**Kick-off: shelf-scanning robot for hire**

Our customer rents equipment to supermarket chains and wants to add a shelf-scanning robot: a self-driving machine that travels along the aisles and photographs the shelves, so that gaps and wrong price labels are found the same day. We plan 150 a year. It is a middle-priced product: cost counts, but a unit that stands idle earns nothing.

What it must do:
- Photograph one side of an aisle from the floor to 2.4 m high, standing 0.6 to 0.9 m off, while moving at 0.2 m/s. Glossy labels must stay readable.
- Travel between aisles at 0.4 m/s or more, and turn round within 1.2 m.
- Run three hours on a charge at 350 W, from a 25.6 V supply. The customer's dock has two sprung contacts, 64 mm apart and 96 mm above the floor.
- Stay within 2.2 m high, 650 mm wide, 700 mm long and 80 kg.
- Cross 6 mm thresholds, drive on 1-in-12 ramps, and stand on them without power.

It works among shoppers, in shops of up to 30 °C. It must stop for people in its way and at the press of a button, without falling over, and show people ahead and behind what it is doing.

Hire units get kicked, shoved and moved by strangers. The lower covers must take 150 N, and each driven wheel a shock of 24 N m. Staff must be able to push a dead unit at 1 m/s. One technician must be able to change the battery and reach the fuses on the shop floor, with the robot on its wheels.

We have the usual workshops for welding, machining and sheet metal, and regular suppliers of castings, mouldings, formed plastics, extrusions, rubber, printed parts, coatings and circuit boards.

The designer's answer:

**1. What the aisle asks**

The hard case is a tall, narrow machine that people push. I plan for 70 kg, or 687 N. A 1-in-12 ramp pulls it back with 57 N, and rolling adds about 14 N. The covers see 150 N and each driven wheel 24 N m.

**2. Seeing 2.4 m of shelf at 0.2 m/s**

One camera on a lift would be cheap in cameras. At 0.2 m/s, though, the robot moves 165 mm in 0.83 s, and in that time the lift would have to sweep 1.8 m, at 2.2 m/s. I use a fixed column of 15 colour cameras instead, from 125 to 1,936 mm high and at most 165 mm apart. The top four tilt up by 8 to 30 degrees. At 0.6 m, the top of a 2.4 m shelf then lies 8 degrees above the last camera's axis.

Six depth cameras stand in a second column, and 32 lamps on 16 boards in a third. The lamps are 132 mm from the colour cameras (92 mm in the head). A label square to the view would mirror a lamp 6.3 degrees off the lens's axis at 0.6 m. Turning the cameras 6 degrees away makes that 12.3 degrees, and still 8.9 in the head at 0.9 m, so a label near the middle of a frame is free of it.

The tower stands at the shelf-side edge. In the middle of the base, the body would hide the shelf from the low cameras.

**3. Turning, thresholds and ramps**

Two driven wheels, 430 mm apart, steer by their difference in speed. Castors at both ends of a rigid chassis lose: 200 mm ahead of and behind the axle, they would hang the drive wheels 8 mm in the air at the foot of the ramp. So the castors are only at the rear. Both hang on one steel rocker, which gives three-point support on uneven floors.

Turning about the axle's middle sweeps a circle of about 0.93 m.

**4. Drives that can also be pushed**

- **Torque:** 71 N on 150 mm wheels needs 2.7 N m each. A 100 W motor with 0.32 N m, through 20:1 at 80 %, gives 5.1 N m, and 10 N m at peak.
- **Ratio:** pushed at 1 m/s, the wheels turn at 127 rpm and the motors at 2,550, under their rated 3,000. With 50:1 they would reach 6,400.
- **Brakes:** two spring brakes of 0.25 N m give 133 N at the floor, against 57 N on the ramp. A pull knob frees both.
- **Bearings:** two 6004 bearings in a milled housing carry the wheel, so the gearbox carries only torque. The hub is dished, which puts the tread's middle 2 mm from the outer bearing's middle.
- **Axle:** at 24 N m the 20 mm axle sees about 29 MPa over its keyway, with the end screw's 8 mm hole inside (24,000 × 16 / (π × 16.5³ × 0.945)). Tripled for the keyway's notch, that is 86 MPa, against about 175 for C45 in shear. The key presses on the aluminium hub with 120 MPa (2,400 N / (8 × 2.5 mm)), against about 240.

**5. Keeping a 2 m tower upright**

The 12 kg battery lies low and off-centre, away from the tower. I estimate the centre of mass at 473 mm high and 150 mm behind the axle. The castors lift at 9.81 × 150 / 473 = 3.1 m/s². The brakes stop it at 133 / 70 = 1.9 m/s², or 2.6 with gearbox losses and rolling ((133 / 0.8 + 14) / 70), but the drives' peak could reach 3.8. Two rollers under the chin, 70 mm ahead of the axle, therefore catch a forward pitch. They stand 8 mm off the floor, so a 6 mm threshold and the ramp's foot (70 / 12 = 5.8 mm) pass under them. To tip over the rollers on a level floor, the centre of mass must rise 41 mm, which takes 28 J; at 0.47 m/s the robot has 8 J.

The tower's spine is a 120 × 40 mm aluminium extrusion, bolted to the chassis and tied to deck and shelf. Its box alone has about 290,000 mm⁴ in the weak direction. Taken as held fast at the shelf, it bends by about 0.6 mm under a push of 60 N at 1.5 m. A 30 × 30 profile, even if solid, would bend four times as far.

**6. A body that comes apart on its wheels**

A 6 mm chassis, a 6 mm deck and a 5 mm shelf, laser-cut from 5052 aluminium, are stacked on four posts and four slot-profile columns. Most units screw into threads tapped in the plates, which saves loose nuts.

- **Battery:** it slides out to the right once the side skirt and a strap are off.
- **Fuses:** they lie behind the rear skirt, which slides off once the hatch is off and two screws are slackened.
- **Main switch and brake release:** they sit behind a magnetic hatch.

**7. Covers for 150 a year**

Injection moulds for covers half a metre across would not pay at this volume. Large curved covers are formed from 3 mm ABS and routed, and flat ones are cut from sheet. Forming asks for draft and no undercuts, so the recess in the hood's rear is a separate panel. The front and rear skirts hang on forked metal stays, and a 3 mm aluminium liner backs the side skirt against kicks.

**8. People and heat**

A safety laser scanner looks ahead through a slot about 265 mm above the floor. It and the stop button open a safety relay, which removes drive torque and drops the brakes. Five range cameras watch the floor and surroundings. Displays face forward and back, above a light strip.

Two fans draw air through grilles in the side shell, and a third blows it out through the hood. I estimate 59 m³/h of fresh air. For 210 W in the body, that is a rise of about 11 K.

**9. Bought parts and cables**

Bought: gearmotors with brake and encoder, bearings, castors, rollers, battery, breaker, scanner, relay, motor driver, computers, cameras, displays, fans and fasteners.

Camera data runs up one side of the spine and lamp power up the other, tied at short steps. Nothing is wired across a moving joint.

**Making**

- Plates, brackets, tabs: laser-cut, bent where needed; plate threads tapped in a jig.
- Battery box, strap, rocker, skirt lugs, service panel: steel, laser-cut, bent, powder coated.
- Axles, hubs, posts: turned. Housings, tower shoe, dock block: milled.
- Spine and columns: extruded, sawn, tapped.
- Front and rear shells and skirts, hood, tower cover: thermoformed and routed. Flat side covers: cut from sheet.
- Hatch, head pods, camera bezels, baffle: printed in nylon.
- Tyres: rubber moulded onto the hubs.

**Assembly**

1. Build both drives and the castor rocker on the bench; bolt them under the chassis with battery box, rollers and dock block.
2. Fit service panel, posts, relay, motor driver, power board and scanner; slide in the battery and strap it.
3. Fit lamps and cameras to the spine while it lies flat, then raise and bolt it.
4. Add deck, fans, graphics computer, shelf, second computer and displays; tie the spine to both plates.
5. Finish the wiring and fit skirts, tower covers, shells and hood.

**Check against the brief**

| Target | Verdict |
|---|---|
| Shelf to 2.4 m, 0.6 to 0.9 m off, at 0.2 m/s | To be tested with the chosen lenses |
| Readable glossy labels | To be tested |
| 0.4 m/s | Met: 0.47 |
| Turn within 1.2 m | Met: 0.93 m, or 1.03 with 50 mm of edge all round |
| 3 h at 350 W, 25.6 V | Met for a new pack: 1,280 Wh against 1,050. That takes 82 % of it, so a worn pack can miss; its replacement limit and the reserve for shedding loads must be set, or a larger pack chosen |
| Dock contacts | Met: pads 64 mm apart, 96 mm above the floor |
| 2.2 m × 650 × 700 mm | Met as modelled: 2.0 m × about 550 × 594. Outriggers and edge have 50 mm a side; to be checked once drawn |
| 80 kg | About 70 by estimate; to be weighed |
| 6 mm thresholds, 1-in-12 ramps | Ramps met: brakes hold 133 N against 57. Thresholds pass 2 mm under the rollers; climbing them to be tested, and the outriggers' clearance over a ramp's crest to be checked |
| Stops without falling | Brakes stay below castor lift; a peak-torque stop to be tested |
| Stops for people | Not met: ahead only, and the beam passes over someone lying on the floor; to be tested with the edge and the lower scanner |
| State shown ahead and behind | Met: two displays |
| 30 °C shops | To be tested: about 41 °C in the body, to be held against the units' ratings. The tower has no fan; its rise from up to 92 W (3.6 A × 25.6 V) is to be worked out |
| 150 N on lower covers | To be tested |
| 24 N m at the wheels | Axle met: 86 MPa against 175; hub's keyway met: 120 against 240; gearbox to be confirmed by its supplier |
| Pushed at 1 m/s | Met: motors at 2,550 rpm |
| Battery and fuses on its wheels | Met as modelled; outriggers and edge must leave the way free for the battery and the rear skirt |
| Middle price | Not costed |

Weak spots that I can't accept as they stand:
- About 54 N sideways at 1.5 m starts to lift a drive wheel (687 × 0.117 / 1.5, as the centre of mass lies 117 mm inside the tipping line, measured sideways). That is the price of a tower at one edge of a narrow base. Rollers on outriggers at both sides must widen the base as far as the 650 mm and the edge allow; the push it then stands has to be worked out, and tested with a shove at 1.5 m.
- Nothing safety-rated looks behind or beside the robot. Backing and turning are slow and rely on the range cameras. A pressure-sensitive edge round the rear and sides, wired into the stop button's loop, must trip the safety relay, at a speed from which the robot halts within the edge's give. It must stand out past the outriggers by that give, or they would strike first.
- The safety scanner misses objects lower than its beam. It must sit lower, behind a slot in the front skirt, so that it sees someone lying on the floor; the skirt's stays must then end below the beam and its rim be held from the deck, and it has to be tested at 150 N.

The model below still lacks the outriggers, the edge and the lower scanner. It can't be released without all three, because shoppers could be hurt.

design.py (build123d, millimetres) builds the pieces and their assembly, and ends with product, the parts list, where each made piece names the folder of its shop programs. Its other words: bodies: what moves as one, the first standing still; joins: how the copies of a body hold; joints: a tree, each at 0 in the pose drawn; stops: copies that meet at the end of a range; couples: gears, screws, belts and cables; rolls: how it runs on the floor; cables: drawn only; order: each copy with the way it comes from, and how far; show: about six seconds of the product at work; along: threaded on before the wire is fixed; yearly: how many are made in a year; spec: the ratings, loads, sizes and flows of such a product; drives: what moves each axis; unit: two parts of one bought reducer or screw; harnesses: wires and cables with their ends, holds and runs, cut to length. Part 1 of 5:

FILE: design.py
"""Shelf-scanning robot: a two-wheel drive base, a computer body and a tower of lamps and cameras.

It travels along +y, and the tower's black face looks along -x at the shelf.
"""
import collections
import functools
import math

from build123d import *


def tan(degrees):
    return math.tan(math.radians(degrees))


def sin(degrees):
    return math.sin(math.radians(degrees))


def cos(degrees):
    return math.cos(math.radians(degrees))


SIDES = (-1, 1)
ON_BASE = (Align.CENTER, Align.CENTER, Align.MIN)
UNDER_TOP = (Align.CENTER, Align.CENTER, Align.MAX)
FAR = 2100  # longer than the robot, for cuts that go right through
CLEAR = {3: 3.4, 4: 4.5, 5: 5.5, 6: 6.6, 8: 9}  # clearance holes, ISO 273 medium
PITCH = {3: 0.5, 4: 0.7, 5: 0.8, 6: 1, 8: 1.25}  # coarse threads, ISO 261

# ---------------------------------------------------------------- sizes: covers
WALL = 3  # formed ABS
THIN_WALL = 2  # bands, lenses and windows
SEAM = 1  # gap between two covers
BOND, LAP_BOND = 0.1, 0.2  # glue line, and that on formed faces

SKIRT_Z, BAND_Z, STRIP_Z, SHELL_Z, HOOD_Z = 38, 250, 282, 297, 677  # lower edges
LEAN = 5.5  # of the body's sides and rear
TAPER = 2  # the sides close in toward the front
SPLIT_Y = -141  # widest line, where the rear covers end
HALF, REAR_Y, FRONT_Y = 266, -260, 327  # outline at the light strip


def leaned(z):
    return (z - SHELL_Z) * tan(LEAN)


# An outline: half width, then for rear and front: y, corner radius, angle at which the bow meets the corner
STRIP_PLAN = (HALF, (REAR_Y, 109, 7), (FRONT_Y, 38, 4))
SKIRT_PLAN = (HALF + 2, (REAR_Y - 7, 117, 7), (FRONT_Y, 44, 4))
SEAM_PLAN = (HALF - leaned(HOOD_Z), (REAR_Y + leaned(HOOD_Z), 80, 2), (312, 38, 4))
HOOD_ROWS = [(HOOD_Z, SEAM_PLAN), (850, (HALF - leaned(850), (-218, 70, 2), (281, 45, 4))), (1020, (HALF - leaned(1020), (-214, 60, 2), (212, 55, 4)))]
ROOF = [(-240, 919), (-90, 961), (40, 984), (140, 990), (220, 979), (300, 942)]  # y, z
ROOF_EDGE_R, NOTCH_TOP = 32, 930
ROOF_LINE, ROOF_LINE_W, ROOF_LINE_DEPTH = (180, (-190, 44, 2), (212, 34, 4)), 2, 0.8  # the seam round the top is a groove in one piece
BAND_SETBACK, BAND_LAP, BAND_JOGGLE = 10, 18, 20  # the black band lines the gap under the light strip
STRIP_LAP = 32  # the diffusers run up inside the shells and are bonded over this height
SLOT_Y, SLOT_R = 275, 4  # in front it steps back to here, behind the scanner's half disc, and leaves the laser slot open

SCOOP_Y, SCOOP_TILT, SCOOP_H = -221, 9.5, 172  # the rear scoop's floor: foot, lean, height
SCOOP_FOOT_W, SCOOP_TOP_W, SCOOP_R = 262, 176, 24
SCOOP_MOUTH, SCOOP_LAP = (260, 213, 878, 46), 15  # foot width, top width, top, corner; an undercut can't be formed, so the scoop is a panel that laps behind the hood
BROW_W, BROW_H, BROW_DIP = 400, 45, 11  # the front's lens-shaped recess: an arch in the hood's edge, a dip in the shell's
PORT_W, PORT_H, PORT_R, BROW_WINDOW_H = 60, 22, 3.5, 48  # windows of the body's range cameras
REAR_WINDOW = (254, 132, 22, 540)  # width, height, corner, centre height
FRONT_WINDOW = (214, 129, 12, 862)
LENS_LAP = 8  # bonded rim behind an opening
STOP_Z, STOP_BEZEL_D, STOP_HOLE = 396, 39, 22.5  # hole 22.3 +0.4 to IEC 60947-5-1
STOP_RIM, STOP_PROUD, STOP_TRAVEL = 2.2, 7, 3  # the button stands so far above its rim that a flat palm presses it home
DOCK_WINDOW = (126, 58, 5, 98)
CHIN_Z, CHIN_R = 112, 82  # below this height the skirt's front rolls under
HATCH_EDGE, HATCH_R = [(24, 90), (54, 130), (54, 205)], 8  # service hatch in the left rear corner: half width and height of its corners
FINGER_HOLE, FINGER_PITCH, FINGER_Z = (16, 20, 3.5), 78, 182
SCALLOP_W, SCALLOP_H, SCALLOP_ANGLE = 152, 33, 36  # arches over the castors
WHEEL_ARCH_W, WHEEL_ARCH_H = 84, 12  # and those beside the drive wheels

HEIGHT = 2000
TOWER_X, TOWER_BACK_X, TOWER_W = -280, -108, 280
TOWER_DRAFT, TOWER_TOP_DRAFT = 3, 1.5
TOWER_BACK_R, TOWER_TOP_R = 42, 8
TOWER_SEAM_Z = 742
CHEEK_W = 72
FOOT_Z, FOOT_R, FOOT_DEPTH = 28, 24, 25
PLUG_X, PLUG_Z, PLUG_HOLE, PLUG_D = -204, 1350, 22, 26.5
POD_X, POD_Z, POD_W, POD_H, POD_R, POD_RIM = -203, 1934, 128, 118, 12, 4
POD_LOW, POD_HIGH, POD_KINK = 10, 24, 20  # how far its foot and its brow stand out; kink above the middle
POD_HOLE = (100, 96, 8)  # in the cover behind a pod

FACE_T, FACE_SETBACK = 2, 2
FACE_X = TOWER_X + FACE_SETBACK + FACE_T  # its inner side
FACE_W = TOWER_W - 2 * WALL - 2 * SEAM
FACE_Z, FACE_STEP_Y, FACE_STEP = 290, -72, 26  # lower edge, and where and how far it steps down
LAMP_Y, LAMP_PITCH = 38, 62.5
LAMP_ZS = [336 + k * LAMP_PITCH for k in range(22)]
HEAD_LAMP_Y, LAMP_TILT = 29, 20
HEAD_LAMPS = [(1715, 0), (1774, LAMP_TILT), (1827, LAMP_TILT), (1880, LAMP_TILT), (1933, LAMP_TILT)]  # opening's height, upward tilt
LAMP_OPENING, HEAD_LAMP_OPENING = (46, 36, 17), (48, 42, 12)
DEPTH_Y, DEPTH_OPENING = -49, (30, 60, 4)
DEPTH_ZS = [345 + k * 5 * LAMP_PITCH for k in range(6)]
CAMERA_Y, CAMERA_OPENING = -94, 22
CAMERA_TURN = 6  # away from the lamps, so that glossy labels do not mirror them into the lenses
CAMERAS = [(125, 0), *[(254 + 165 * k, 0) for k in range(9)], (1660, 0), (1726, 8), (1790, 15), (1856, 22), (1936, 30)]  # height, upward tilt
EDGE_SCREW_Y, EDGE_SLOT = 128, 6  # upright slots, as the formed covers vary in length
COVER_SCREW_ZS = [900, *[1115 + 166 * k for k in range(6)]]
CHEEK_SCREW_ZS = [320, 490, 700]
FOOT_SCREW_ZS = [70, 210]
FOOT_HOLE_D, FOOT_HOLES = 8, [(16, 60), (56, 60)]
POD_REBATE, POD_BEND_R = 2.5, 16
BAFFLE_WALL, BAFFLE_BACK, BAFFLE_EYE, BAFFLE_MOUTH = 1.2, 5.5, 11, (20, 21)  # between the forward range camera and its window
BOSS_DEPTH, BOSS_L, PILOT = 14, 18, 2.3  # screw bosses, and the pilot hole of a 2.9 tapping screw
# Bosses, tabs and stays are bonded in one fixture for each cover, which holds them by their holes in the frame's pattern
TAB_W, TAB_T, TAB_LEG, TAB_REACH, TAB_SLOT = 24, 2, 34, 17, 9  # angles inside the covers, slotted along the wall
STAY_W, STAY_T, STAY_LEG, STAY_REACH = 70, 3, 107, 22  # those of the skirt, which take a kick of 150 N on its rim
STUD_D, STUD_SHOULDER, STUD_HEAD, STUD_THREAD = 7, 4, (11, 2.7), 7  # shoulder screws DIN 923 M5 x 4, on which the stays hang
FORK_PLAY, FORK_FLARE = 0.4, 12  # of a stay's open slot
WING_X, WING_Z, WING_SCREW_YS = 244, 85, (-127, 92)  # a screw from the side clamps each end of the rear and the front skirt
WING_H, WING_TIP, WING_FLOAT = 50, 12, 1.5  # the tabs there: height, length past the screw, play behind it
FRONT_WING_YS, REAR_WING_Y, REAR_WING_ARC = (128, 150, 245), -144, (64, 77)  # their joggles and bonded lengths
LUG_W, LUG_REACH, LUG_HOLE_XS, KEY_HOLE = 22, 48, (205, 225), 8  # the chassis's lugs for them, and holes for the key in side skirt and foot face
LINER, LINER_T = (270, 178, 6, (0, 131)), 3  # plate behind the side skirt, which takes a kick of 150 N anywhere
DOOR_T = WALL + LAP_BOND + LINER_T
BEND_R = {2: 2, 3: 4}  # inside radius by sheet thickness


def grid(dx, dy, at=(0, 0)):
    """The corners of a rectangle, or the ends of a line if one size is 0."""
    return sorted({(at[0] + i * dx / 2, at[1] + j * dy / 2) for i in SIDES for j in SIDES})


def mirrored(points):
    """A symmetric line from its right half."""
    return [(-x, y) for x, y in points[::-1]] + points


# ---------------------------------------------------------------- sizes: drives and castors
WHEEL_D, WHEEL_W, RIM_D, TRACK, AXLE_Y = 150, 40, 134, 430, 175
GEAR_RATIO = 20  # pushed by hand at a walk of 1.2 m/s, the motors turn at about their rated speed
GEARBOX, MOTOR, BRAKE, ENCODER = (62, 48), (57, 60), (50, 22), (44, 16)  # diameter and length
LEVER_PIVOT, LEVER_ARM, LEVER_W, LEVER_T, LEVER_PIN, LEVER_SWING = 19, 36, 10, 3, 6, 10  # a brake's hand release
GEARBOX_PILOT, GEARBOX_SHAFT, GEARBOX_KEY = 40, 14, 5  # 62 mm planetary flange; key to DIN 6885
GEARBOX_HOLES = grid(52 * cos(45), 52 * sin(45))  # four M5 on a 52 circle
BEARING_BORE, BEARING_D, BEARING_W = 20, 42, 12  # 6004-2RS
SPACER_D, SPACER_BORE, SPACER_L = 26, 20.1, 10
SOCKET_Z, SOCKET_DEPTH, SEAT_Z = 6, 20, 32  # along the axle from the gearbox's face
HOUSING_W, HOUSING_L, HOUSING_DROP, HOUSING_R = 84, SEAT_Z + 2 * BEARING_W + SPACER_L, 32, 20
HOUSING_SCREWS, HOUSING_DOWELS = grid(66, 22, (0, 18)), grid(66, 0, (0, 18))  # across and along the axle
SHIM_T, WASHER_T, CAP_D, CAP_BORE, CAP_T = 1, 2, 66, 36, 3  # the shim is picked to leave 0.1 of end float
HUB_Z, HUB_D, HUB_L, WEB_T, RIM_T = HOUSING_L, 34, 16, 6, 6
WEB_Z, WEB_R, HUB_RELIEF = HUB_Z + HUB_L - WEB_T, 2, 1  # the boss points inward and bears on the inner ring only
KEY_W, KEY_L, KEY_SEAT, KEY_Z = 6, 14, 3.5, HUB_Z + 7.1  # DIN 6885 A 6 x 6
SOCKET_KEYWAY, HUB_KEYWAY = 9.3, 12.8  # from the axis to the keyway's floor, DIN 6885
RELIEF_D, RELIEF_Z, RELIEF_W = 19.2, 23, 2.5  # groove in the socket, into which the slotting tool runs out
LEAD_IN, PRESS, DOWEL_PLAY, DOWEL_L = 0.5, 0.02, 0.1, 16  # chamfer at a fit; a dowel's grip, its play in the chassis, its length
POST_THREAD, AXLE_THREAD, DOCK_THREAD, DOWEL_DEPTH = 14, 16, 16, 11  # depths of blind holes
GEARBOX_X = (TRACK + WHEEL_W) / 2 - WEB_T - WEB_Z
# Two rollers under the chin catch the robot when it pitches forward, and clear a quarter-inch threshold and the foot of a 1:12 ramp
ROLLER_D, ROLLER_W, ROLLER_Y, ROLLER_LIFT = 40, 12, 245, 8
ROLLER_Z, ROLLER_COLLAR, ROLLER_THREAD, ROLLER_HUB, ROLLER_BALL = ROLLER_D / 2 + ROLLER_LIFT, 2, 14, 14, 3
LEG, LEG_X, LEG_Z, LEG_HOLES = (16, 30), 150, ROLLER_Z - 10, grid(0, 18)
CASTOR_X, CASTOR_Y, CASTOR_D, CASTOR_W = 180, -186, 75, 25
CASTOR_H, CASTOR_OFF, CASTOR_T, CASTOR_HUB, CASTOR_AXLE = 100, 30, 2.5, 32, 8  # height, trail, fork sheet, hub, axle bolt
CASTOR_PL, CASTOR_PW, CASTOR_PT, CASTOR_RACE, CASTOR_RH = 77, 67, 2.5, 50, 9  # top plate and swivel bearing
CASTOR_HX, CASTOR_HY, CASTOR_HOLE = 61.5, 51.5, 8.2
CASTOR_PITCH = (CASTOR_HX, CASTOR_HY)
# Both castors hang on one rocker, so that all four wheels bear on an uneven floor; its pivot lies toward the tower, as the weight does
ROCKER_L, ROCKER_W, ROCKER_H, ROCKER_T, ROCKER_GAP = 440, 84, 24, 3, 10  # a channel, and the room above it
ROCKER_TOP, NUT_WAY = CASTOR_H + ROCKER_T, 20  # holes in the chassis clear the castors' nuts
PIVOT_X, PIVOT_Z, PIVOT_D, PIVOT_L, PIVOT_EAR, PIVOT_PLAY = -55, 83, 8, 20, 12, 0.3
BUSH_D, BUSH_L, BUSH_FLANGE, BUSH_T = 10, 5.5, 15, 1  # flanged plain bush
PIVOT_BLOCK, PIVOT_BLOCK_H, PIVOT_SCREW_PITCH = (40, 16), 40, 24
PIVOT_YS = [CASTOR_Y + end * (ROCKER_W / 2 + BUSH_T + PIVOT_PLAY + PIVOT_BLOCK[1] / 2) for end in SIDES]
BUFFER_D, BUFFER_TIP, BUFFER_H, BUFFER_ARM = 20, 16.8, 6, 120
ROCKER_SWING = round(math.degrees((ROCKER_GAP - BUFFER_H) / (BUFFER_ARM + BUFFER_TIP / 2)), 2)  # 11 mm at a castor, 13 at a drive wheel

# ---------------------------------------------------------------- sizes: base
PLATE_T, PLATE_INSET = 6, 10  # chassis and deck
CHASSIS_Z, DECK_Z = ROCKER_TOP + ROCKER_GAP, 286
CHASSIS_TOP, DECK_TOP = CHASSIS_Z + PLATE_T, DECK_Z + PLATE_T
HOUSING_RISE = CHASSIS_Z - WHEEL_D / 2
POST_D, POSTS = 20, grid(360, 0, (0, -135)) + grid(420, 0, (0, 261))  # all behind the scanner's half disc
BATTERY, BATTERY_AT, BATTERY_Z = (260, 168, 210), (65, -18), 38  # set off from the tower to balance it, its box 10 clear of the castor's sweep
BATTERY_GRIP = (90, 24, 6, (24, 150))  # hand recess in its outer end
BOX_T, BOX_PLAY, BOX_FLANGE, BOX_END_H = 2, 2.5, 18, 70  # battery box
BOX_HALF = [size / 2 + BOX_PLAY + BOX_T for size in BATTERY[:2]]
BOX_HOLES = [hole for dx in (-105, -35, 35, 105) for hole in grid(0, 2 * BOX_HALF[1] + BOX_FLANGE + 1, (BATTERY_AT[0] + dx, BATTERY_AT[1]))]
STRAP_T, STRAP_W, STRAP_REACH = 3, 50, 70  # the battery strap's tongue
STRAP_L, STRAP_FLOOR, STRAP_RIB, STRAP_WALL = 234, 48, 30, (170, 68)  # its channel: length, floor, inner rib, outer wall
STRAP_X = BATTERY_AT[0] + BOX_HALF[0] - BOX_T
STRAP_HOLES = grid(20, STRAP_L - 44, (STRAP_X + 29, BATTERY_AT[1]))
SIDE_SCREWS = grid(STRAP_WALL[0] - 24, 44, (BATTERY_AT[1], 157))  # the side skirt's, by y and height
PAD, PAD_T, PAD_SQUEEZE = (56, STRAP_W - 4, 4), 6, 1.9  # foam under the strap, squeezed 25 to 40 % over the bends' tolerances
PANEL_OUT, PANEL_W, PANEL_H, PANEL_FOOT, PANEL_T = 78, 124, 88, 22, 2  # service panel, so far out from the corner's centre
PANEL_FEET = grid(28, 0, (0, -14))  # across the panel and out from it
MAGNET_D, MAGNET_T, MAGNET_POST, MAGNETS = 10, 3, 14, [(-42, 136), (42, 136), (0, 195)]
BREAKER_AT, BREAKER, BREAKER_BOSS = (24, 160), (19, 63, 47), (16, 34, 1)  # on the panel; case; collar round the lever
BREAKER_HOLES, BREAKER_STUDS, BREAKER_STUD_L, BREAKER_THROW = grid(0, 52), grid(0, 35), 10, 50
RELEASE_AT, RELEASE_D, RELEASE_L, RELEASE_ROD, RELEASE_COLLAR, KNOB_D = (-10, 160), 12, 32, 6, 4, 28  # the brakes' pull knob
RELEASE_TRAVEL = round(2 * LEVER_ARM * sin(LEVER_SWING), 1)
CABLE_WAY_AT = (-120, -62)  # its cable passes the chassis here
DOCK_W, DOCK_YS, DOCK_ZS = 140, (268, 298, 312), (75, 131)  # block: back, step, front; foot, top
DOCK_HOLES, DOCK_WAY, DOCK_WAY_AT = grid(116, 0, (0, 282)), (30, 30, 12), (-104, 250)
STUD_L, NUT_H, RING_T = 60, 4.7, 0.8  # M5 terminals: stud, nut to ISO 4032, ring lug
CONTACT, CONTACT_T, CONTACT_SUNK, CONTACTS = (44, 26, 6), 6, 4, grid(64, 0, (0, 96))
SCANNER_AT, SCANNER_POST, SCANNER_PLATE_T, SCANNER_W = (0, 284), 75, 3, 60
SCANNER_POSTS, SCANNER_HOLES = [(-42, 262), (42, 262), (0, 232)], grid(44, 0)
POWER_BOARD, POWER_BOARD_AT, POWER_BOARD_HOLES = (170, 96), (0, -182), grid(160, 86) + grid(0, 86)
BOARD_T, BOARD_POST = 1.6, 10

# ---------------------------------------------------------------- sizes: body
SHELF_Z, SHELF_T = 658, 5
SHELF_TOP = SHELF_Z + SHELF_T
COLUMN, COLUMNS, CORE_D, CORE_THREAD = 30, grid(280, 420, (0, 30)), 6.8, 24  # 30 x 30 slot profile with a core for M8
BRACKET_T, BRACKET_W, VESA = 3, 100, grid(75, 75)  # VESA MIS-D 75
DISPLAY_T, DISPLAY_RIM, REAR_DISPLAY_SUNK = 18, 13, 12
FRONT_DISPLAY_Y, FRONT_DISPLAY_TILT = 262, 18
REAR_BRACKET_HOLES, FRONT_BRACKET_HOLES = grid(70, 0, (0, -172)), grid(70, 0, (0, 198))
BROW_Y, BROW_TILT, BROW_PLATE_W, BROW_PLATE_H = 255, 35, 376, 62  # the plate overhangs, so that its camera looks down at the floor ahead
BROW_WINDOW_UP, BROW_PORT_UP, BROW_SHOULDER = 42, 54, (110, 34)  # up the slope: window, camera; where its corners are cut off
BROW_HOLES, BROW_STUD_L = grid(180, 0, (0, 284)), 15
FAN, FAN_T, FAN_BORE, FAN_PITCH, FILTER_T = 80, 25, 76, 71.5, 4
# Two fans draw room air through the side shell and blow it at the graphics computer; the third blows warm air out through the hood's right side
INLET_YS, EXHAUST_Y, FAN_RISE = (-50, 50), 0, 120  # the fans' axes, and their height above deck or shelf
FAN_PLATE, FAN_PLATE_R, FAN_STEM, FAN_REACH = 96, 4, 44, 26  # a fan's bracket: its head, its stem, and from its bend to its screws
FAN_FEET, FAN_HOLES = grid(26, 0, (0, -FAN_REACH)), grid(FAN_PITCH, FAN_PITCH)
COLLAR_T, COLLAR_PLAY = 6, 0.5  # foam between bracket and cover
FAN_SETBACK = BOND + COLLAR_T + COLLAR_PLAY
GRILLE_SLOT, GRILLE_PITCH, GRILLE_COUNT = (36, 5), (42, 8), (2, 10)  # along and up; too narrow for a child's finger
AIR_WAY, DECK_AIR_WAYS, SHELF_AIR_WAYS = 76, grid(100, 0, (0, 190)), [(-45, 90)]  # down to the motor driver, and up into the hood
SPEAKER_AT, SPEAKER_CUT, SPEAKER_PITCH = (125, 165), 48, 42
DECK_RISER, SHELF_RISER, SHELF_RISERS = (80, 44, 12, (70, -180)), (44, 44, 12), grid(184, 0, (0, -180))  # cable openings
GROMMET_HOLE, GROMMET_LIP, PIN_D = 12, 2, 5
TAPE_W, TAPE_T = 5, 1.5  # LED tape round the deck's edge

# ---------------------------------------------------------------- sizes: tower
FACE_POST = 40  # standoffs from the spine to the face
SPINE_W, SPINE_D, SPINE_FRONT_T, SPINE_T = 120, 40, 4, 3
SPINE_X, SPINE_Y, SPINE_TOP = FACE_X + FACE_POST, 26, 1984  # its lamp face, middle and upper end
SPINE_BACK, SPINE_MID = SPINE_X + SPINE_D, SPINE_X + SPINE_D / 2
SLOT_YS, SLOT_MOUTH, SLOT_W, SLOT_LIP, SLOT_DEPTH = (SPINE_Y - 40, SPINE_Y + 40), 8.2, 16, 3, 11  # 8 mm T-slots
SPINE_CORES = [(SPINE_MID, y) for y in SLOT_YS]
SHOE, SHOE_AT = (104, 132, 16), (-192, SPINE_Y)  # the tower's foot plate
SHOE_BOLTS = [(x, SPINE_Y + dy) for x in (-180, -153) for dy in (-50, 0, 50)]
SHOE_DOWELS, DOWEL_D = grid(0, 50, (-166, SPINE_Y)), 6
SHOE_COUNTERBORE = (15, 9)
SPINE_Z = CHASSIS_TOP + SHOE[2]
FACE_POSTS = [(SPINE_Y + dy, z) for z in (400, 1000, 1620, 1972) for dy in (-50, 50)]
FOOT_FACE_POSTS = grid(100, 70, (SPINE_Y, 185))
LAMP_BOARD, LAMP_BOARD_HOLES = (104, 36), grid(28, 0)
LAMP_BOARD_ZS = [z + LAMP_PITCH / 2 for z in LAMP_ZS[::2]]
REFLECTOR_D, REFLECTOR_FOOT, REFLECTOR_H = 35, 19, 21
WEDGE_RISE, WEDGE_EAR, WEDGE_EAR_T, WEDGE_HOLES = 11, 12, 3, grid(50, 0, (0, 24))  # tilts a head lamp
WEDGE_ZS = [z - 10 for z, tilt in HEAD_LAMPS if tilt]
CAMERA, LENS_D, LENS_L, CAMERA_X = (29, 29, 30), 16, 20, FACE_X + 6  # M12 lens; x of its tip
CAMERA_HOLES = (-LENS_L - 5, -LENS_L - 25)  # behind the lens's tip
DEPTH_CAMERA, DEPTH_HOLES = (28, 62, 74), grid(0, 48)
RAIL_T, RAIL_LEG, RAIL_ZS = 2, 62, (105, 1950)
RAIL_SCREW_ZS = [220, 610, 900, 1180, 1520, 1900]
HUB_ZS, LAMP_DRIVER_Z = (480, 1330, 1740), 850
LAMP_DRIVER, LAMP_DRIVER_PITCH, LAMP_DRIVER_Y = (120, 52), (110, 42), 30
RANGER, RANGER_EAR_T, RANGER_HOLES, RANGER_EYES = (44, 18, 20), 2.5, grid(53, 0), 20  # time-of-flight camera with a field of 60 x 45 degrees
HEAD_RANGER_X, HEAD_RANGER_DIP, HEAD_BRACKET_HALF, HEAD_BRACKET_LEG = -184, 35, 120, 38  # the dip keeps the window's reflection out of the field
AHEAD_RANGER_X, AHEAD_RANGER_Z, AHEAD_RANGER_POST = -228, 1912, 25  # the level one stands on posts, close to its window
ANGLE_W, ANGLE_LEG, ANGLE_HOLES = 40, 52, (20, 42)  # ties the spine to deck and shelf

# ---------------------------------------------------------------- sizes: bought electronics
# A unit: its case, the pitch of its screws, their size, where it stands, and its sockets as (plug, mouth, way out)
EAR_T = 3
UP, BACK, AHEAD, LEFT, RIGHT, DOWN = (0, 0, 1), (0, -1, 0), (0, 1, 0), (-1, 0, 0), (1, 0, 0), (0, 0, -1)
MOUTH = {"USB-A": (13, 6, 12), "USB-C": (9, 3.5, 7), "RJ45": (12, 7, 13), "XT60": (16, 8.6, 8), "MR30": (12, 6, 6), "SB50": (36, 16.5, 15), "M12 4": (11, 11, 9), "M12 8": (11, 11, 9),
         "JST GH 4": (6.6, 4.6, 3), "JST XH 2": (7.7, 6, 5), "JST XH 6": (17.7, 6, 5), "JST XH 5": (15.2, 6, 5), "JST PH 5": (12.2, 5, 4.5), "JST PH 4": (10.2, 5, 4.5), "JST PH 3": (8.2, 5, 4.5), "JST PH 2": (6.2, 5, 4.5),
         "pluggable 5.08 2": (10.6, 12, 8), "pluggable 3.81 2": (8.8, 8, 6), "pluggable 3.81 4": (16.4, 8, 6), "pluggable 3.81 5": (20.2, 8, 6),
         "pluggable 3.81 6": (24, 8, 6), "pluggable 3.81 7": (27.8, 8, 6), "pluggable 3.81 8": (31.6, 8, 6)}
Unit = collections.namedtuple("Unit", "case pitch screw at sockets")
MOTOR_DRIVER = Unit((150, 72, 30), (164, 56), 4, (10, 120), {
    "supply": ("XT60", (-52, -22, 30), UP), "bus": ("JST PH 3", (-25, -22, 30), UP), "stop": ("JST XH 6", (-58, 1, 30), UP), "imu": ("JST GH 4", (-10, 0, 30), UP),
    "logic": ("pluggable 3.81 2", (-8, -22, 30), UP), "speed": ("JST XH 5", (-35, 1, 30), UP),
    **{f"{name}{k}": (plug, (side * x - 10, 24, 30), UP) for k, side in enumerate(SIDES, 1)
       for name, plug, x in (("phases", "MR30", 56), ("halls", "JST PH 5", 39), ("brake", "JST XH 2", 24), ("encoder", "JST PH 4", 9))}})
SAFETY_RELAY = Unit((35, 100, 80), (0, 114), 4, (-118, 40), {
    name: (f"pluggable 3.81 {n}", (0, 19 * k, 80), UP) for k, (name, n) in enumerate((("button", 4), ("board", 7), ("scanner", 8), ("speed", 5), ("driver", 6)), -2)})
IMU = Unit((30, 24, 14), (44, 0), 3, (0, 209), {"data": ("JST GH 4", (0, 0, 14), UP)})
GRAPHICS_COMPUTER = Unit((220, 230, 110), (236, 180), 4, (60, 10), {
    **{f"usb{k}": ("USB-A", (-110, -105 + 25 * k, 45), LEFT) for k in (1, 2, 3)}, "supply": ("pluggable 5.08 2", (-15, -115, 45), BACK), "lan": ("RJ45", (-110, 70, 45), LEFT)})
NAVIGATION_COMPUTER = Unit((150, 110, 50), (164, 80), 4, (60, -45), {
    "supply": ("pluggable 3.81 2", (45, -55, 25), BACK), "bus": ("JST PH 3", (22, -55, 25), BACK), "rear display": ("USB-C", (-25, -55, 25), BACK), "rear ranger": ("USB-A", (-55, -55, 25), BACK),
    "front display": ("USB-C", (-25, 55, 25), AHEAD), "front ranger": ("USB-A", (-48, 55, 25), AHEAD), "speaker": ("JST PH 2", (60, 55, 25), AHEAD), "lan": ("RJ45", (-75, 20, 25), LEFT),
    "router": ("RJ45", (75, 20, 25), RIGHT)})
ROUTER = Unit((80, 60, 28), (94, 0), 4, (115, 85), {"supply": ("pluggable 3.81 2", (25, -30, 15), BACK), "lan": ("RJ45", (40, 15, 17), RIGHT)})
SWITCH = Unit((100, 60, 28), (114, 0), 4, (-55, -175), {"supply": ("pluggable 3.81 2", (38, -15, 28), UP), **{f"lan{k}": ("RJ45", (22 * k - 58, 10, 28), UP) for k in (1, 2, 3, 4)}})
CAMERA_HUB = Unit((200, 36, 28), (216, 0), 5, None, {
    "supply": ("pluggable 3.81 2", (-70, -18, 15), BACK), "uplink": ("USB-C", (-88, 18, 15), AHEAD), **{f"port{k}": ("USB-A", (22 * k - 88, 18, 15), AHEAD) for k in range(1, 9)}})
BATTERY_SOCKETS = {"power": ("SB50", (BATTERY[0] / 2, -56, 185), RIGHT)}
SCANNER_SOCKETS = {"lan": ("M12 4", (-14, -SCANNER_W / 2, 22), BACK), "safety": ("M12 8", (14, -SCANNER_W / 2, 22), BACK)}
CAMERA_SOCKETS = {"usb": ("USB-C", (0, 0, -LENS_L - CAMERA[2]), DOWN), "trigger": ("JST GH 4", (9, 9, -LENS_L - CAMERA[2]), DOWN)}
DEPTH_SOCKETS = {"usb": ("USB-C", (0, 0, 0), DOWN)}
RANGER_SOCKETS = {"usb": ("USB-C", (0, RANGER[1] / 2, 9), AHEAD)}
DISPLAY_SOCKETS = {"usb": ("USB-C", (-75, 0, -DISPLAY_T), DOWN)}
MOTOR_SOCKETS = {"phases": ("MR30", (0, 31, -GEARBOX[1] - 22), AHEAD), "halls": ("JST PH 5", (0, 31, -GEARBOX[1] - 44), AHEAD)}

# Cable ties through the plates, as (x, y, angle of the bundle), and on the tower by height
CHASSIS_TIES = {"rear": (-84, -80, 90), "middle": (-88, 25, 90), "driver": (-94, 120, 90), "front": (-120, 205, 90), "battery": (60, -240, 0),
                "left rear": (-112, -138, 120), "left": (-172, -74, 90)}
DECK_TIES = {"right": (202, -55, 90), "corner": (148, -135, 0), "lan": (-100, -70, 90)}
SHELF_TIES = {"right": (165, -80, 90), "middle": (165, -5, 90)}
BATTERY_TIE_AT = (-15, -243)
TIE_PITCH = round(2 * LAMP_PITCH)
RAIL_TIE_Y, RAIL_TIE_DROP = -57, 10  # every fifth tie drops below a depth camera
RAIL_TIE_ZS = [195 + k * TIE_PITCH - (RAIL_TIE_DROP if k % 5 == 1 else 0) for k in range(14)]
SPINE_TIE_ZS = [180 + k * TIE_PITCH for k in range(14)]
LEAD_BETWEEN, LEAD_BESIDE = 6, 24  # from a lamp's plug: its lead runs between the reflectors of an upright board, and beside those of a level one

# Plugs of the made boards: reference, kind, place on the board, and nets from pin 1 on
VOLTS, LAMP_VOLTS, LAMP_AMPS, LAMP_DUTY = 25.6, 17.8, 0.35, 0.4
LAMP_FEED = round(LAMP_AMPS * LAMP_VOLTS / VOLTS / 0.9, 2)  # amps into a lamp board's converter
BUS = ["BUS_A", "BUS_B", "GND"]
POWER_PLUGS = {
    "battery": ("J1", "XT90", (65, 22), ["GND", "VBAT"]),
    "dock": ("J2", "XT30 pins", (-70, 13), ["GND", "DOCK"]),
    "drives": ("J3", "XT60", (-70, 29), ["GND", "V_DRIVE"]),
    "graphics": ("J4", "VH", (66, -10), ["GND", "V_GRAPHICS"]),
    "tower": ("J5", "XT30", (-70, -10), ["GND", "V_TOWER"]),
    "shelf": ("J6", "XH", (56, -24), ["V_NAV", "GND", *BUS, *["+12V_SHELF", "GND"] * 2]),
    "deck": ("J7", "XH", (52, -37), [*["+12V", "GND"] * 3, "+12V", "STRIP1", "GND", "+12V", "STRIP2", "GND"]),
    "base": ("J8", "XH", (-66, 41), [*BUS, "V_LOGIC", "GND"]),
    "safety": ("J9", "XH", (-46, 41), ["V_SAFE", "GND", "V_SAFE", "ENABLE", *BUS]),
    "tower bus": ("J10", "PH", (-70, -24), BUS)}
DRIVER_PLUGS = {
    "supply": ("J1", "XT30", (-41, -19), ["GND", "V_TOWER"]),
    "bus": ("J2", "PH", (-48, -8), BUS),
    **{f"lamps{k + 1}": (f"J{k + 3}", "PH", (20.5 * k - 23, -19), [net for _ in range(4) for net in (f"LAMP{k + 1}+", f"LAMP{k + 1}-")]) for k in range(4)},
    "hubs": ("J7", "XH", (34, 19), ["V_HUB", "GND"] * 3),
    "trigger": ("J8", "PH", (50, 6), ["TRIGGER", "GND"] * 2)}


# ---------------------------------------------------------------- common sketches and features
def panel(plane, w, h, r=0, at=(0, 0)):
    """A rectangle with round corners on a plane."""
    with BuildSketch(plane) as outline:
        with Locations(at):
            RectangleRounded(w, h, r) if r else Rectangle(w, h)
    return outline.sketch


def half_section(points):
    """The half section (radius, z) of a round piece."""
    with BuildSketch(Plane.XZ) as section:
        with BuildLine():
            Polyline(*points, close=True)
        make_face()
    return section.sketch


def circles(plane, d, points):
    with BuildSketch(plane) as pattern:
        with Locations(*points):
            Circle(d / 2)
    return pattern.sketch


def ring(d, bore, length):
    with BuildPart() as tube:
        Cylinder(d / 2, length, align=ON_BASE)
        Hole(bore / 2)
    return tube.part


def tapped_hole(d, depth):
    """What a blind thread takes away below z = 0: the thread, and the drilled hole 3 pitches deeper."""
    with BuildPart() as hole:
        Cylinder(d / 2, depth, align=UNDER_TOP)
        Cylinder(round(d - PITCH[d], 1) / 2, depth + 3 * PITCH[d], align=UNDER_TOP)
    return hole.part


def folded(plane, points, t, r=None):
    """The section of a bent sheet: one face runs through the points, and the thickness lies to its left. r is the inside radius, or a list of them."""
    radii = r if isinstance(r, list) else [r or BEND_R[t]] * len(points)
    face = [Vector(p) for p in points]
    lefts = [(b - a).normalized().rotate(Axis.Z, 90) for a, b in zip(face, face[1:])]
    back = [p + (m + n) * (t / (1 + m.dot(n))) for p, m, n in zip(face, lefts[:1] + lefts, lefts + lefts[-1:])]
    with BuildSketch(plane) as section:
        Polygon(*face, *back[::-1], align=None)
        for p, q, m, n, r in zip(face[1:], back[1:], lefts, lefts[1:], radii):
            for vertex, radius in zip((p, q) if m.cross(n).Z > 0 else (q, p), (r + t, r)):
                fillet(section.vertices().sort_by_distance(vertex)[0], radius)
    return section.sketch


def tie_slots(plane, ties, t):
    """Two slots for each cable tie, with a bridge between them; a tie is (x, y, angle of its bundle)."""
    w = max(t, 3)
    with BuildSketch(plane) as slots:
        with Locations(*[Location((x, y), angle) for x, y, angle in ties]):
            with GridLocations(0, w + 6, 1, 2):
                SlotOverall(w + 5, w)
    return slots.sketch


# ---------------------------------------------------------------- outer forms
def corner(outline, end):
    """Centre of an outline's right rear (-1) or right front (1) corner."""
    y, r, bow = outline[1 if end < 0 else 2]
    x = (outline[0] - r / cos(TAPER) - (y - end * r - SPLIT_Y) * tan(TAPER)) / (1 - end * tan(bow / 2) * tan(TAPER))
    return x, y - end * (r + x * tan(bow / 2))


def plan(z, outline, inset=0):
    """The body's level outline at height z: bowed ends, round corners and straight sides."""
    with BuildSketch(Plane.XY.offset(z)) as section:
        with BuildLine():
            flanks = []
            for end, (y, r, bow) in zip(SIDES, outline[1:]):
                cx, cy = corner(outline, end)
                right = [(cx + (r - inset) * cos(a), cy + (r - inset) * sin(a)) for a in (TAPER, end * 45, end * (90 - bow))]
                left = [(-px, py) for px, py in right[::-1]]
                ThreePointArc(*right)
                ThreePointArc(right[-1], (0, y - end * inset), left[0])
                ThreePointArc(*left)
                flanks.append((right[0], left[-1]))
            for ends in zip(*flanks):
                Line(*ends)
        make_face()
    return section.sketch


def end_window(window, grow=0):
    w, h, r, z = window
    return panel(Plane.XZ, w + 2 * grow, h + 2 * grow, r + grow, (0, z))


def arch(plane, w, h, z):
    """A circular arch that rises h from an edge at height z."""
    radius = (w * w / 4 + h * h) / (2 * h)
    with BuildSketch(plane) as outline:
        with Locations((0, z + h - radius)):
            Circle(radius)
    return outline.sketch


def trapezium(plane, foot_w, top_w, foot, top, r):
    with BuildSketch(plane) as outline:
        Polygon((-foot_w / 2, foot), (foot_w / 2, foot), (top_w / 2, top), (-top_w / 2, top), align=None)
        fillet(outline.vertices().group_by(Axis.Y)[-1], r)
    return outline.sketch


def end_zone(end):
    """In plan, what belongs to the rear (-1) or front (1) covers. Between them stand the tower and, opposite it, the side covers."""
    return panel(Plane.XY, FAR, FAR, 0, (0, end * (FAR / 2 - SPLIT_Y)))


def flank(outline, y):
    """Half width of an outline along its straight sides."""
    return outline[0] - (y - SPLIT_Y) * tan(TAPER)


def side_cover(low, high):
    """A flat cover on the right side, between two (height, outline)."""
    points = [Vector(flank(outline, y), y, z) for (z, outline), ends in ((low, SIDES), (high, SIDES[::-1])) for y in (end * TOWER_W / 2 for end in ends)]
    plane = Plane(points[0], points[1] - points[0], (points[1] - points[0]).cross(points[3] - points[0]))
    with BuildPart() as cover:
        with BuildSketch(plane):
            Polygon(*[tuple(plane.to_local_coords(point))[:2] for point in points], align=None)
        extrude(amount=-WALL)
    return cover.part


@functools.cache
def shell_form(inset=0):
    with BuildPart() as form:
        loft([plan(SHELL_Z, STRIP_PLAN, inset), plan(HOOD_Z - SEAM, SEAM_PLAN, inset)], ruled=True)
    return form.part


def above_roof(inset):
    with BuildSketch(Plane.YZ.offset(-HALF)) as air:
        with BuildLine():
            roof = Spline(*[(y, z - inset) for y, z in ROOF])
            Polyline(roof @ 1, (ROOF[-1][0], FAR), (ROOF[0][0], FAR), roof @ 0)
        make_face()
    return air.sketch


@functools.cache
def hood_form(inset=0):
    with BuildPart() as form:
        loft([plan(z, outline, inset) for z, outline in HOOD_ROWS])
        extrude(above_roof(inset), 2 * HALF, mode=Mode.SUBTRACT)
        fillet(form.faces().sort_by_distance((0, 0, HEIGHT))[0].edges(), ROOF_EDGE_R - inset)
    return form.part


SCOOP_FLOOR = Plane((0, SCOOP_Y, HOOD_Z), (1, 0, 0), (0, -cos(SCOOP_TILT), sin(SCOOP_TILT)))
SCOOP_PORT = SCOOP_FLOOR.location * Location((0, SCOOP_H + 14, 14), (45, 0, 0))  # middle of the scoop's ceiling


@functools.cache
def scoop_form(grow=0):
    """The hollow in the hood's rear: a leaning floor with walls at 45 degrees."""
    flare = (SCOOP_FOOT_W - SCOOP_TOP_W) / SCOOP_H
    with BuildPart() as form:
        rims = [(rise, rise + grow / cos(45)) for rise in (-grow, 45)]
        loft([trapezium(SCOOP_FLOOR.offset(rise), SCOOP_FOOT_W + 2 * out + (30 + out) * flare, SCOOP_TOP_W + (2 - flare) * out, -30 - out, SCOOP_H + out, SCOOP_R + out) for rise, out in rims], ruled=True)
        fillet(form.faces().sort_by(Axis((0, 0, 0), SCOOP_FLOOR.z_dir))[0].edges(), 6 + grow)
    return form.part


def scoop_outline(grow=0):
    foot_w, top_w, top, r = SCOOP_MOUTH
    return trapezium(Plane.XZ, foot_w + 2 * grow, top_w + 2 * grow, HOOD_Z - 10, top + grow, r + grow)


def tower_half(x):
    return TOWER_W / 2 - (x - TOWER_X) * tan(TOWER_DRAFT)


def tower_side(end, x, z):
    """A place on the outside of the tower's rear (-1) or front (1) wall: z points out, y up."""
    return Plane((x, end * tower_half(x), z), (-end * cos(TOWER_DRAFT), sin(TOWER_DRAFT), 0), (sin(TOWER_DRAFT), end * cos(TOWER_DRAFT), 0))


@functools.cache
def tower_form(inset=0):
    """The upper tower, from its open face to its round back."""

    def section(x, shrink, r):
        w = 2 * (tower_half(x) - shrink)
        return trapezium(Plane.YZ.offset(x), w, w, TOWER_SEAM_Z - inset, HEIGHT - (x - TOWER_X) * tan(TOWER_TOP_DRAFT) - shrink, r - inset)

    start, radius = TOWER_BACK_X - TOWER_BACK_R, TOWER_BACK_R - inset
    with BuildPart() as form:
        loft([section(TOWER_X, inset, TOWER_TOP_R), section(start, inset, TOWER_TOP_R)], ruled=True)
        loft([section(start + radius * sin(a), TOWER_BACK_R - radius * cos(a), TOWER_TOP_R + 14 * (1 - cos(a))) for a in range(0, 91, 15)])
    return form.part


# ---------------------------------------------------------------- skirt, band and light strip
CORNER = corner(SKIRT_PLAN, -1)


def corner_plane(side, angle):
    """Upright plane through the centre of a rear corner, looking out so many degrees round from straight back."""
    return Plane((side * CORNER[0], CORNER[1], 0), (cos(angle), side * sin(angle), 0), (side * sin(angle), -cos(angle), 0))


def scallop(side):
    return arch(corner_plane(side, SCALLOP_ANGLE), SCALLOP_W, SCALLOP_H, SKIRT_Z)


def wheel_arch():
    return arch(Plane.YZ.shift_origin((0, AXLE_Y, 0)), WHEEL_ARCH_W, WHEEL_ARCH_H, SKIRT_Z)


HATCH = corner_plane(-1, SCALLOP_ANGLE)
PANEL = HATCH.offset(PANEL_OUT)
FLANK = Plane((flank(SKIRT_PLAN, 0), 0, 0), (-sin(TAPER), cos(TAPER), 0), (cos(TAPER), sin(TAPER), 0))  # the side skirt's outside


def hatch_outline():
    with BuildSketch(HATCH) as outline:
        Polygon(*mirrored(HATCH_EDGE), align=None)
        fillet(outline.vertices(), HATCH_R)
    return outline.sketch


def upright_wall(zone, outline, z0, z1, inset, wall):
    with BuildPart() as hoop:
        extrude(plan(z0, outline, inset), z1 - z0)
        extrude(plan(z0, outline, inset + wall), z1 - z0, mode=Mode.SUBTRACT)
        extrude(zone, FAR, mode=Mode.INTERSECT)
    return hoop.part


def make_rear_skirt():
    with BuildPart() as skirt:
        add(upright_wall(end_zone(-1), SKIRT_PLAN, SKIRT_Z, BAND_Z, 0, WALL))
        for side in SIDES:
            extrude(scallop(side), HALF, mode=Mode.SUBTRACT)
        extrude(hatch_outline(), HALF, mode=Mode.SUBTRACT)
    return skirt.part


def make_service_hatch():
    """Pulls off by its two finger holes; three posts with magnets hold it on the service panel."""
    radius = SKIRT_PLAN[1][1]
    round_corner = lambda r: circles(Plane.XY, 2 * r, [HATCH.origin])
    with BuildPart() as hatch:
        extrude(offset(hatch_outline(), -SEAM / 2, mode=Mode.PRIVATE), HALF)
        extrude(round_corner(radius - WALL), BAND_Z, mode=Mode.SUBTRACT)
        extrude(circles(PANEL, MAGNET_POST, MAGNETS), radius)
        extrude(round_corner(radius), BAND_Z, mode=Mode.INTERSECT)
        extrude(circles(PANEL, MAGNET_D + 2 * LAP_BOND, MAGNETS), MAGNET_T + BOND, mode=Mode.SUBTRACT)
        for at in grid(FINGER_PITCH, 0, (0, FINGER_Z)):
            extrude(panel(HATCH, *FINGER_HOLE, at), HALF, mode=Mode.SUBTRACT)
    return hatch.part


def skirt_form(inset=0, top=BAND_Z):
    half, rear, (y, r, bow) = SKIRT_PLAN
    radius = CHIN_R - inset
    with BuildPart() as form:
        extrude(plan(CHIN_Z, SKIRT_PLAN, inset), top - CHIN_Z)
        loft([plan(CHIN_Z - radius * sin(a), (half, rear, (y - radius * (1 - cos(a)), r - inset * (1 - cos(a)), bow)), inset) for a in range(0, 76, 15)])
    return form.part


def make_front_skirt():
    with BuildPart() as skirt:
        add(skirt_form())
        add(skirt_form(WALL), mode=Mode.SUBTRACT)
        extrude(Pos(0, 0, SKIRT_Z) * end_zone(1), FAR, mode=Mode.INTERSECT)
        extrude(end_window(DOCK_WINDOW), -FAR, mode=Mode.SUBTRACT)
        extrude(wheel_arch(), FAR, both=True, mode=Mode.SUBTRACT)
    return skirt.part


KEY_HOLES = [(y, WING_Z) for y in WING_SCREW_YS]


def door_holes():
    return circles(FLANK, CLEAR[4], SIDE_SCREWS) + circles(FLANK, KEY_HOLE, KEY_HOLES)


def make_side_skirt():
    """The battery's door."""
    with BuildPart() as skirt:
        add(side_cover((SKIRT_Z, SKIRT_PLAN), (BAND_Z, SKIRT_PLAN)))
        extrude(door_holes(), -WALL, mode=Mode.SUBTRACT)
    return skirt.part


def make_door_liner():
    """Bonded all over with elastic glue, and clamped by the door's screws."""
    with BuildPart() as liner:
        extrude(panel(FLANK.offset(-DOOR_T), *LINER), LINER_T)
        extrude(door_holes(), -DOOR_T, mode=Mode.SUBTRACT)
    return liner.part


def band_steps():
    """Height and inset: the band is bonded inside the skirt's rim, then joggled back under the light strip."""
    lap_z = BAND_Z - BAND_JOGGLE / 2
    return [(lap_z - BAND_LAP, WALL + LAP_BOND), (lap_z, WALL + LAP_BOND), (lap_z + BAND_JOGGLE, BAND_SETBACK), (STRIP_Z - SEAM, BAND_SETBACK + 3)]


def band_form(inset=0, steps=None):
    with BuildPart() as form:
        loft([plan(z, SKIRT_PLAN, step + inset) for z, step in steps or band_steps()], ruled=True)
    return form.part

def make_rear_band():
    with BuildPart() as ring:
        add(band_form())
        add(band_form(THIN_WALL), mode=Mode.SUBTRACT)
        extrude(end_zone(-1), FAR, mode=Mode.INTERSECT)
    return ring.part


def slot_form(inset=0, steps=None):
    """The band's form, less the laser slot: a floor that rises to the skirt's height, and a back wall."""
    lap_z = band_steps()[1][0]
    with BuildSketch(Plane.YZ) as air:
        Polygon((SLOT_Y, FAR), (SLOT_Y, BAND_Z), (FRONT_Y, lap_z + SLOT_R), (FRONT_Y, FAR), align=None)
        fillet(air.vertices().sort_by_distance((SLOT_Y, BAND_Z))[0], SLOT_R)
        if inset:
            offset(amount=inset)
    with BuildPart() as form:
        add(band_form(inset, steps))
        extrude(air.sketch, FAR, both=True, mode=Mode.SUBTRACT)
        fillet(form.edges(Select.NEW).filter_by(Axis.X, reverse=True), SLOT_R - inset)
    return form.part


def scanner_notch():
    return panel(Plane.XZ, SCANNER_W + 6, SCANNER_W, 7, (0, band_steps()[1][0] + SCANNER_W / 2))


def make_front_band():
    with BuildPart() as ring:
        add(slot_form())
        add(slot_form(THIN_WALL), mode=Mode.SUBTRACT)
        extrude(end_zone(1), FAR, mode=Mode.INTERSECT)
        extrude(scanner_notch(), -FAR, mode=Mode.SUBTRACT)
    return ring.part


def side_strip(outline, steps, t):
    across = Plane((flank(outline, 0), 0, 0), (cos(TAPER), sin(TAPER), 0), (sin(TAPER), -cos(TAPER), 0))
    with BuildPart() as strip:
        extrude(folded(across, [(-inset, z) for z, inset in steps], t, 2 * t), (TOWER_W - SEAM) / 2, both=True)
    return strip.part


def make_side_band():
    return side_strip(SKIRT_PLAN, band_steps(), THIN_WALL)


def make_tower_band():
    """Closes the slot between the tower's two faces; one camera looks through it."""
    low = band_steps()[1][0] - LENS_LAP
    with BuildPart() as strip:
        with BuildSketch(FACE_PLANE.offset(BOND)):
            with Locations((0, low)):
                RectangleRounded(FACE_W - LENS_LAP, FACE_Z + LENS_LAP - low, 3, align=(Align.CENTER, Align.MIN))
            with Locations((CAMERA_Y, CAMERAS[1][0])):
                Circle(CAMERA_OPENING / 2, mode=Mode.SUBTRACT)
        extrude(amount=THIN_WALL)
    return strip.part


def make_side_diffuser():
    lap = [(z, WALL + LAP_BOND + leaned(z)) for z in (SHELL_Z - SEAM, SHELL_Z + STRIP_LAP)]
    return side_strip(STRIP_PLAN, [(STRIP_Z, 0), *lap], WALL)


def diffuser_form(inset=0, lap=STRIP_LAP):
    """The strip that shows slopes in under the shell's edge, and its flange follows the shell's inside."""
    with BuildPart() as form:
        flange = [plan(z, shell_plan(z), WALL + LAP_BOND + inset) for z in (SHELL_Z - SEAM, SHELL_Z + lap)]
        loft([plan(STRIP_Z, STRIP_PLAN, inset), *flange], ruled=True)
    return form.part


def diffuser(end):
    with BuildPart() as strip:
        add(diffuser_form())
        add(diffuser_form(WALL), mode=Mode.SUBTRACT)
        extrude(end_zone(end), FAR, mode=Mode.INTERSECT)
    return strip.part


def make_rear_diffuser():
    return diffuser(-1)


def make_front_diffuser():
    return diffuser(1)


# ---------------------------------------------------------------- body shells and hood
def rear_face(z):
    """The middle of the rear shell's outside at height z: z points out, y up."""
    return Plane((0, REAR_Y + leaned(z), z), (1, 0, 0), (0, -cos(LEAN), sin(LEAN)))


def tower_notch():
    across = Plane((0, 0, 0), (0, -1, 0), (0, 0, 1))
    return trapezium(across, TOWER_W + 2 * SEAM, 2 * (tower_half(TOWER_BACK_X) + SEAM), TOWER_X, TOWER_BACK_X + SEAM, TOWER_BACK_R)


def side_notch():
    """The same notch, as it shows in the hood's leaning side."""
    zs = (HOOD_Z - 30, NOTCH_TOP)
    return trapezium(Plane.YZ.offset(-HALF), *[2 * (tower_half(leaned(z) - HALF) + SEAM + BOND) for z in zs], *zs, 11)


def make_rear_shell():
    with BuildPart() as shell:
        add(shell_form())
        add(shell_form(WALL), mode=Mode.SUBTRACT)
        extrude(end_zone(-1), FAR, mode=Mode.INTERSECT)
        extrude(end_window(REAR_WINDOW), FAR, mode=Mode.SUBTRACT)
        extrude(circles(rear_face(STOP_Z), STOP_HOLE, [(0, 0)]), 2 * WALL, both=True, mode=Mode.SUBTRACT)
    return shell.part


def brow_dip():
    return arch(Plane.XZ.rotated((0, 180, 0)), BROW_W, BROW_DIP, SEAM - HOOD_Z)


def make_front_shell():
    with BuildPart() as shell:
        add(shell_form())
        add(shell_form(WALL), mode=Mode.SUBTRACT)
        extrude(end_zone(1), FAR, mode=Mode.INTERSECT)
        extrude(brow_dip(), -FAR, mode=Mode.SUBTRACT)
    return shell.part


def grilles(plane, brackets):
    """A field of slots in the cover before each fan, seen square to a plane."""
    centres = [plane.to_local_coords((at * FAN_FACE.offset(-FAN_SETBACK).location).position) for at in brackets]
    with BuildSketch(plane) as slots:
        with Locations(*[(centre.X, centre.Y) for centre in centres]), GridLocations(*GRILLE_PITCH, *GRILLE_COUNT):
            SlotOverall(*GRILLE_SLOT)
    return slots.sketch


def make_side_shell():
    with BuildPart() as shell:
        add(side_cover((SHELL_Z, STRIP_PLAN), (HOOD_Z - SEAM, SEAM_PLAN)))
        face = shell.faces().sort_by(SortBy.AREA)[-1]
        extrude(grilles(Plane(face.center(), FLANK.x_dir, face.normal_at()), INLET_BRACKETS), 2 * WALL, both=True, mode=Mode.SUBTRACT)
    return shell.part


def make_hood():
    with BuildPart() as line:
        extrude(plan(HOOD_Z, ROOF_LINE), HOOD_Z)
        extrude(plan(HOOD_Z, ROOF_LINE, ROOF_LINE_W), HOOD_Z, mode=Mode.SUBTRACT)
        extrude(above_roof(ROOF_LINE_DEPTH), 2 * HALF, mode=Mode.INTERSECT)
    with BuildPart() as hood:
        add(hood_form())
        add(line.part, mode=Mode.SUBTRACT)
        add(hood_form(WALL), mode=Mode.SUBTRACT)
        extrude(scoop_outline(), FAR, mode=Mode.SUBTRACT)
        extrude(end_window(FRONT_WINDOW), -FAR, mode=Mode.SUBTRACT)
        extrude(arch(Plane.XZ, BROW_W, BROW_H, HOOD_Z), -FAR, mode=Mode.SUBTRACT)
        extrude(tower_notch(), FAR, mode=Mode.SUBTRACT)
        extrude(side_notch(), HALF / 2, mode=Mode.SUBTRACT)
        extrude(grilles(Plane.YZ, [EXHAUST_BRACKET]), HALF, mode=Mode.SUBTRACT)
    return hood.part


def make_scoop_panel():
    with BuildPart() as room:
        add(hood_form(2 * WALL + LAP_BOND))
        add(scoop_form(WALL), mode=Mode.SUBTRACT)
    with BuildPart() as scoop:
        add(hood_form(WALL + LAP_BOND))
        add(scoop_form(), mode=Mode.SUBTRACT)
        extrude(scoop_outline(SCOOP_LAP), FAR, mode=Mode.INTERSECT)
        add(room.part, mode=Mode.SUBTRACT)
        extrude(panel(Plane(SCOOP_PORT), PORT_W, PORT_H, PORT_R), 2 * WALL, both=True, mode=Mode.SUBTRACT)
    return scoop.part


def display_lens(form, window, end):
    with BuildPart() as lens:
        extrude(panel(Plane.XZ, window[0] + 2 * LENS_LAP, window[1] + 2 * LENS_LAP, 0, (0, window[3])), -end * FAR)
        add(form(WALL + LAP_BOND), mode=Mode.INTERSECT)
        add(form(WALL + LAP_BOND + THIN_WALL), mode=Mode.SUBTRACT)
    return lens.part


def make_rear_lens():
    return display_lens(shell_form, REAR_WINDOW, -1)


def make_front_lens():
    return display_lens(hood_form, FRONT_WINDOW, 1)


def make_stop_bezel():
    with BuildPart() as bezel:
        Cylinder(STOP_BEZEL_D / 2, THIN_WALL, align=ON_BASE)
        Hole(STOP_HOLE / 2)
    return bezel.part


def port_window(h):
    with BuildPart() as window:
        extrude(panel(Plane.XY, PORT_W - 3 * BOND, h - 3 * BOND, PORT_R), THIN_WALL)
    return window.part


def make_port_window():
    return port_window(PORT_H)


def make_brow_window():
    return port_window(BROW_WINDOW_H)


def make_port_bezel():
    """Carries a range camera behind its window; one side is open for the plug."""
    w, h, depth = RANGER
    with BuildPart() as bezel:
        extrude(panel(Plane.XY, PORT_W + 16, PORT_H + 1, 2), RANGER_EAR_T - depth)
        extrude(panel(Plane.XY, w + 0.6, 2 * h, 1, (0, h / 2 - 0.3)), -depth, mode=Mode.SUBTRACT)
        extrude(circles(Plane.XY.offset(RANGER_EAR_T - depth), PILOT, RANGER_HOLES), BOSS_DEPTH, mode=Mode.SUBTRACT)
    return bezel.part


def cover_angle(lean, w, t, leg, reach):
    """An angle that is bonded inside a cover; lean is how far its bonded leg closes over the flat one."""
    with BuildPart() as angle:
        extrude(folded(Plane.YZ, [(-reach - 3 * t - 1, 0), (0, 0), (-leg * sin(lean), leg * cos(lean))], t), w / 2, both=True)
    return angle.part


def cover_tab(lean):
    with BuildPart() as tab:
        add(cover_angle(lean, TAB_W, TAB_T, TAB_LEG, TAB_REACH))
        with BuildSketch(), Locations((0, -TAB_REACH)):
            SlotOverall(TAB_SLOT, CLEAR[5])
        extrude(amount=TAB_T, mode=Mode.SUBTRACT)
    return tab.part


def make_skirt_stay():
    """Its fork slides onto a shoulder screw under the chassis, which carries the skirt and takes a kick."""
    radius, length = (STUD_D + FORK_PLAY) / 2, 4 * STAY_T
    x, y = radius * cos(FORK_FLARE), radius * sin(FORK_FLARE)
    with BuildPart() as stay:
        add(cover_angle(0, STAY_W, STAY_T, STAY_LEG, STAY_REACH))
        with BuildSketch(), Locations((0, -STAY_REACH)):
            Circle(radius)
            Polygon(*mirrored([(x + length * tan(FORK_FLARE), y - length), (x, y)]), align=None)
        extrude(amount=STAY_T, mode=Mode.SUBTRACT)
    return stay.part


def wing_tab(end, section, radii=None):
    """Bonded inside a skirt's end, which it stiffens. Its forked tongue slides under a screw's head, so the screw is only slackened."""
    with BuildPart() as tab:
        extrude(folded(Plane.XY, section, STAY_T, radii), WING_H / 2, both=True)
        with BuildSketch(Plane.YZ.offset(WING_X)), Locations((WING_SCREW_YS[end > 0] - end * WING_TIP, 0)):
            SlotCenterToCenter(2 * (WING_TIP + WING_FLOAT), CLEAR[5])
            Rectangle(8, 8, rotation=45)  # lead-in
        extrude(amount=STAY_T, mode=Mode.SUBTRACT)
    return tab.part


def make_front_wing_tab():
    tongue = [(WING_X + STAY_T, y) for y in (WING_SCREW_YS[1] - WING_TIP, FRONT_WING_YS[0])]
    return wing_tab(1, tongue + [(flank(SKIRT_PLAN, y) - WALL - LAP_BOND, y) for y in FRONT_WING_YS[1:]])


def make_rear_wing_tab():
    """Rolled to the skirt's corner."""
    radius, (start, stop) = SKIRT_PLAN[1][1] - WALL - LAP_BOND, REAR_WING_ARC
    at = lambda angle, along, out: tuple(corner_plane(1, angle).from_local_coords((along, 0, out)))[:2]
    rolled = [at(start, -4, radius), at((start + stop) / 2, 0, radius / cos((stop - start) / 2)), at(stop, 8, radius)]
    tongue = [(WING_X + STAY_T, y) for y in (REAR_WING_Y, WING_SCREW_YS[0] + WING_TIP)]
    return wing_tab(-1, rolled + tongue, [radius - STAY_T, BEND_R[STAY_T], BEND_R[STAY_T]])


def make_skirt_lug():
    with BuildPart() as lug:
        extrude(folded(Plane.XZ, [(WING_X, WING_Z - WING_H / 2), (WING_X, CHASSIS_Z), (WING_X - LUG_REACH, CHASSIS_Z)], STAY_T), LUG_W / 2, both=True)
        extrude(circles(Plane.XY.offset(CHASSIS_Z), CLEAR[5], [(x, 0) for x in LUG_HOLE_XS]), -STAY_T, mode=Mode.SUBTRACT)
        extrude(circles(Plane.YZ.offset(WING_X), 5, [(0, WING_Z)]), -STAY_T, mode=Mode.SUBTRACT)
    return lug.part


def make_shell_tab():
    return cover_tab(-LEAN)


def make_pin_tab():
    return cover_tab(LEAN)


BROW_FACE = Plane((0, BROW_Y, SHELF_TOP), (-1, 0, 0), (0, cos(BROW_TILT), -sin(BROW_TILT)))  # the plate's inner side, from its foot up
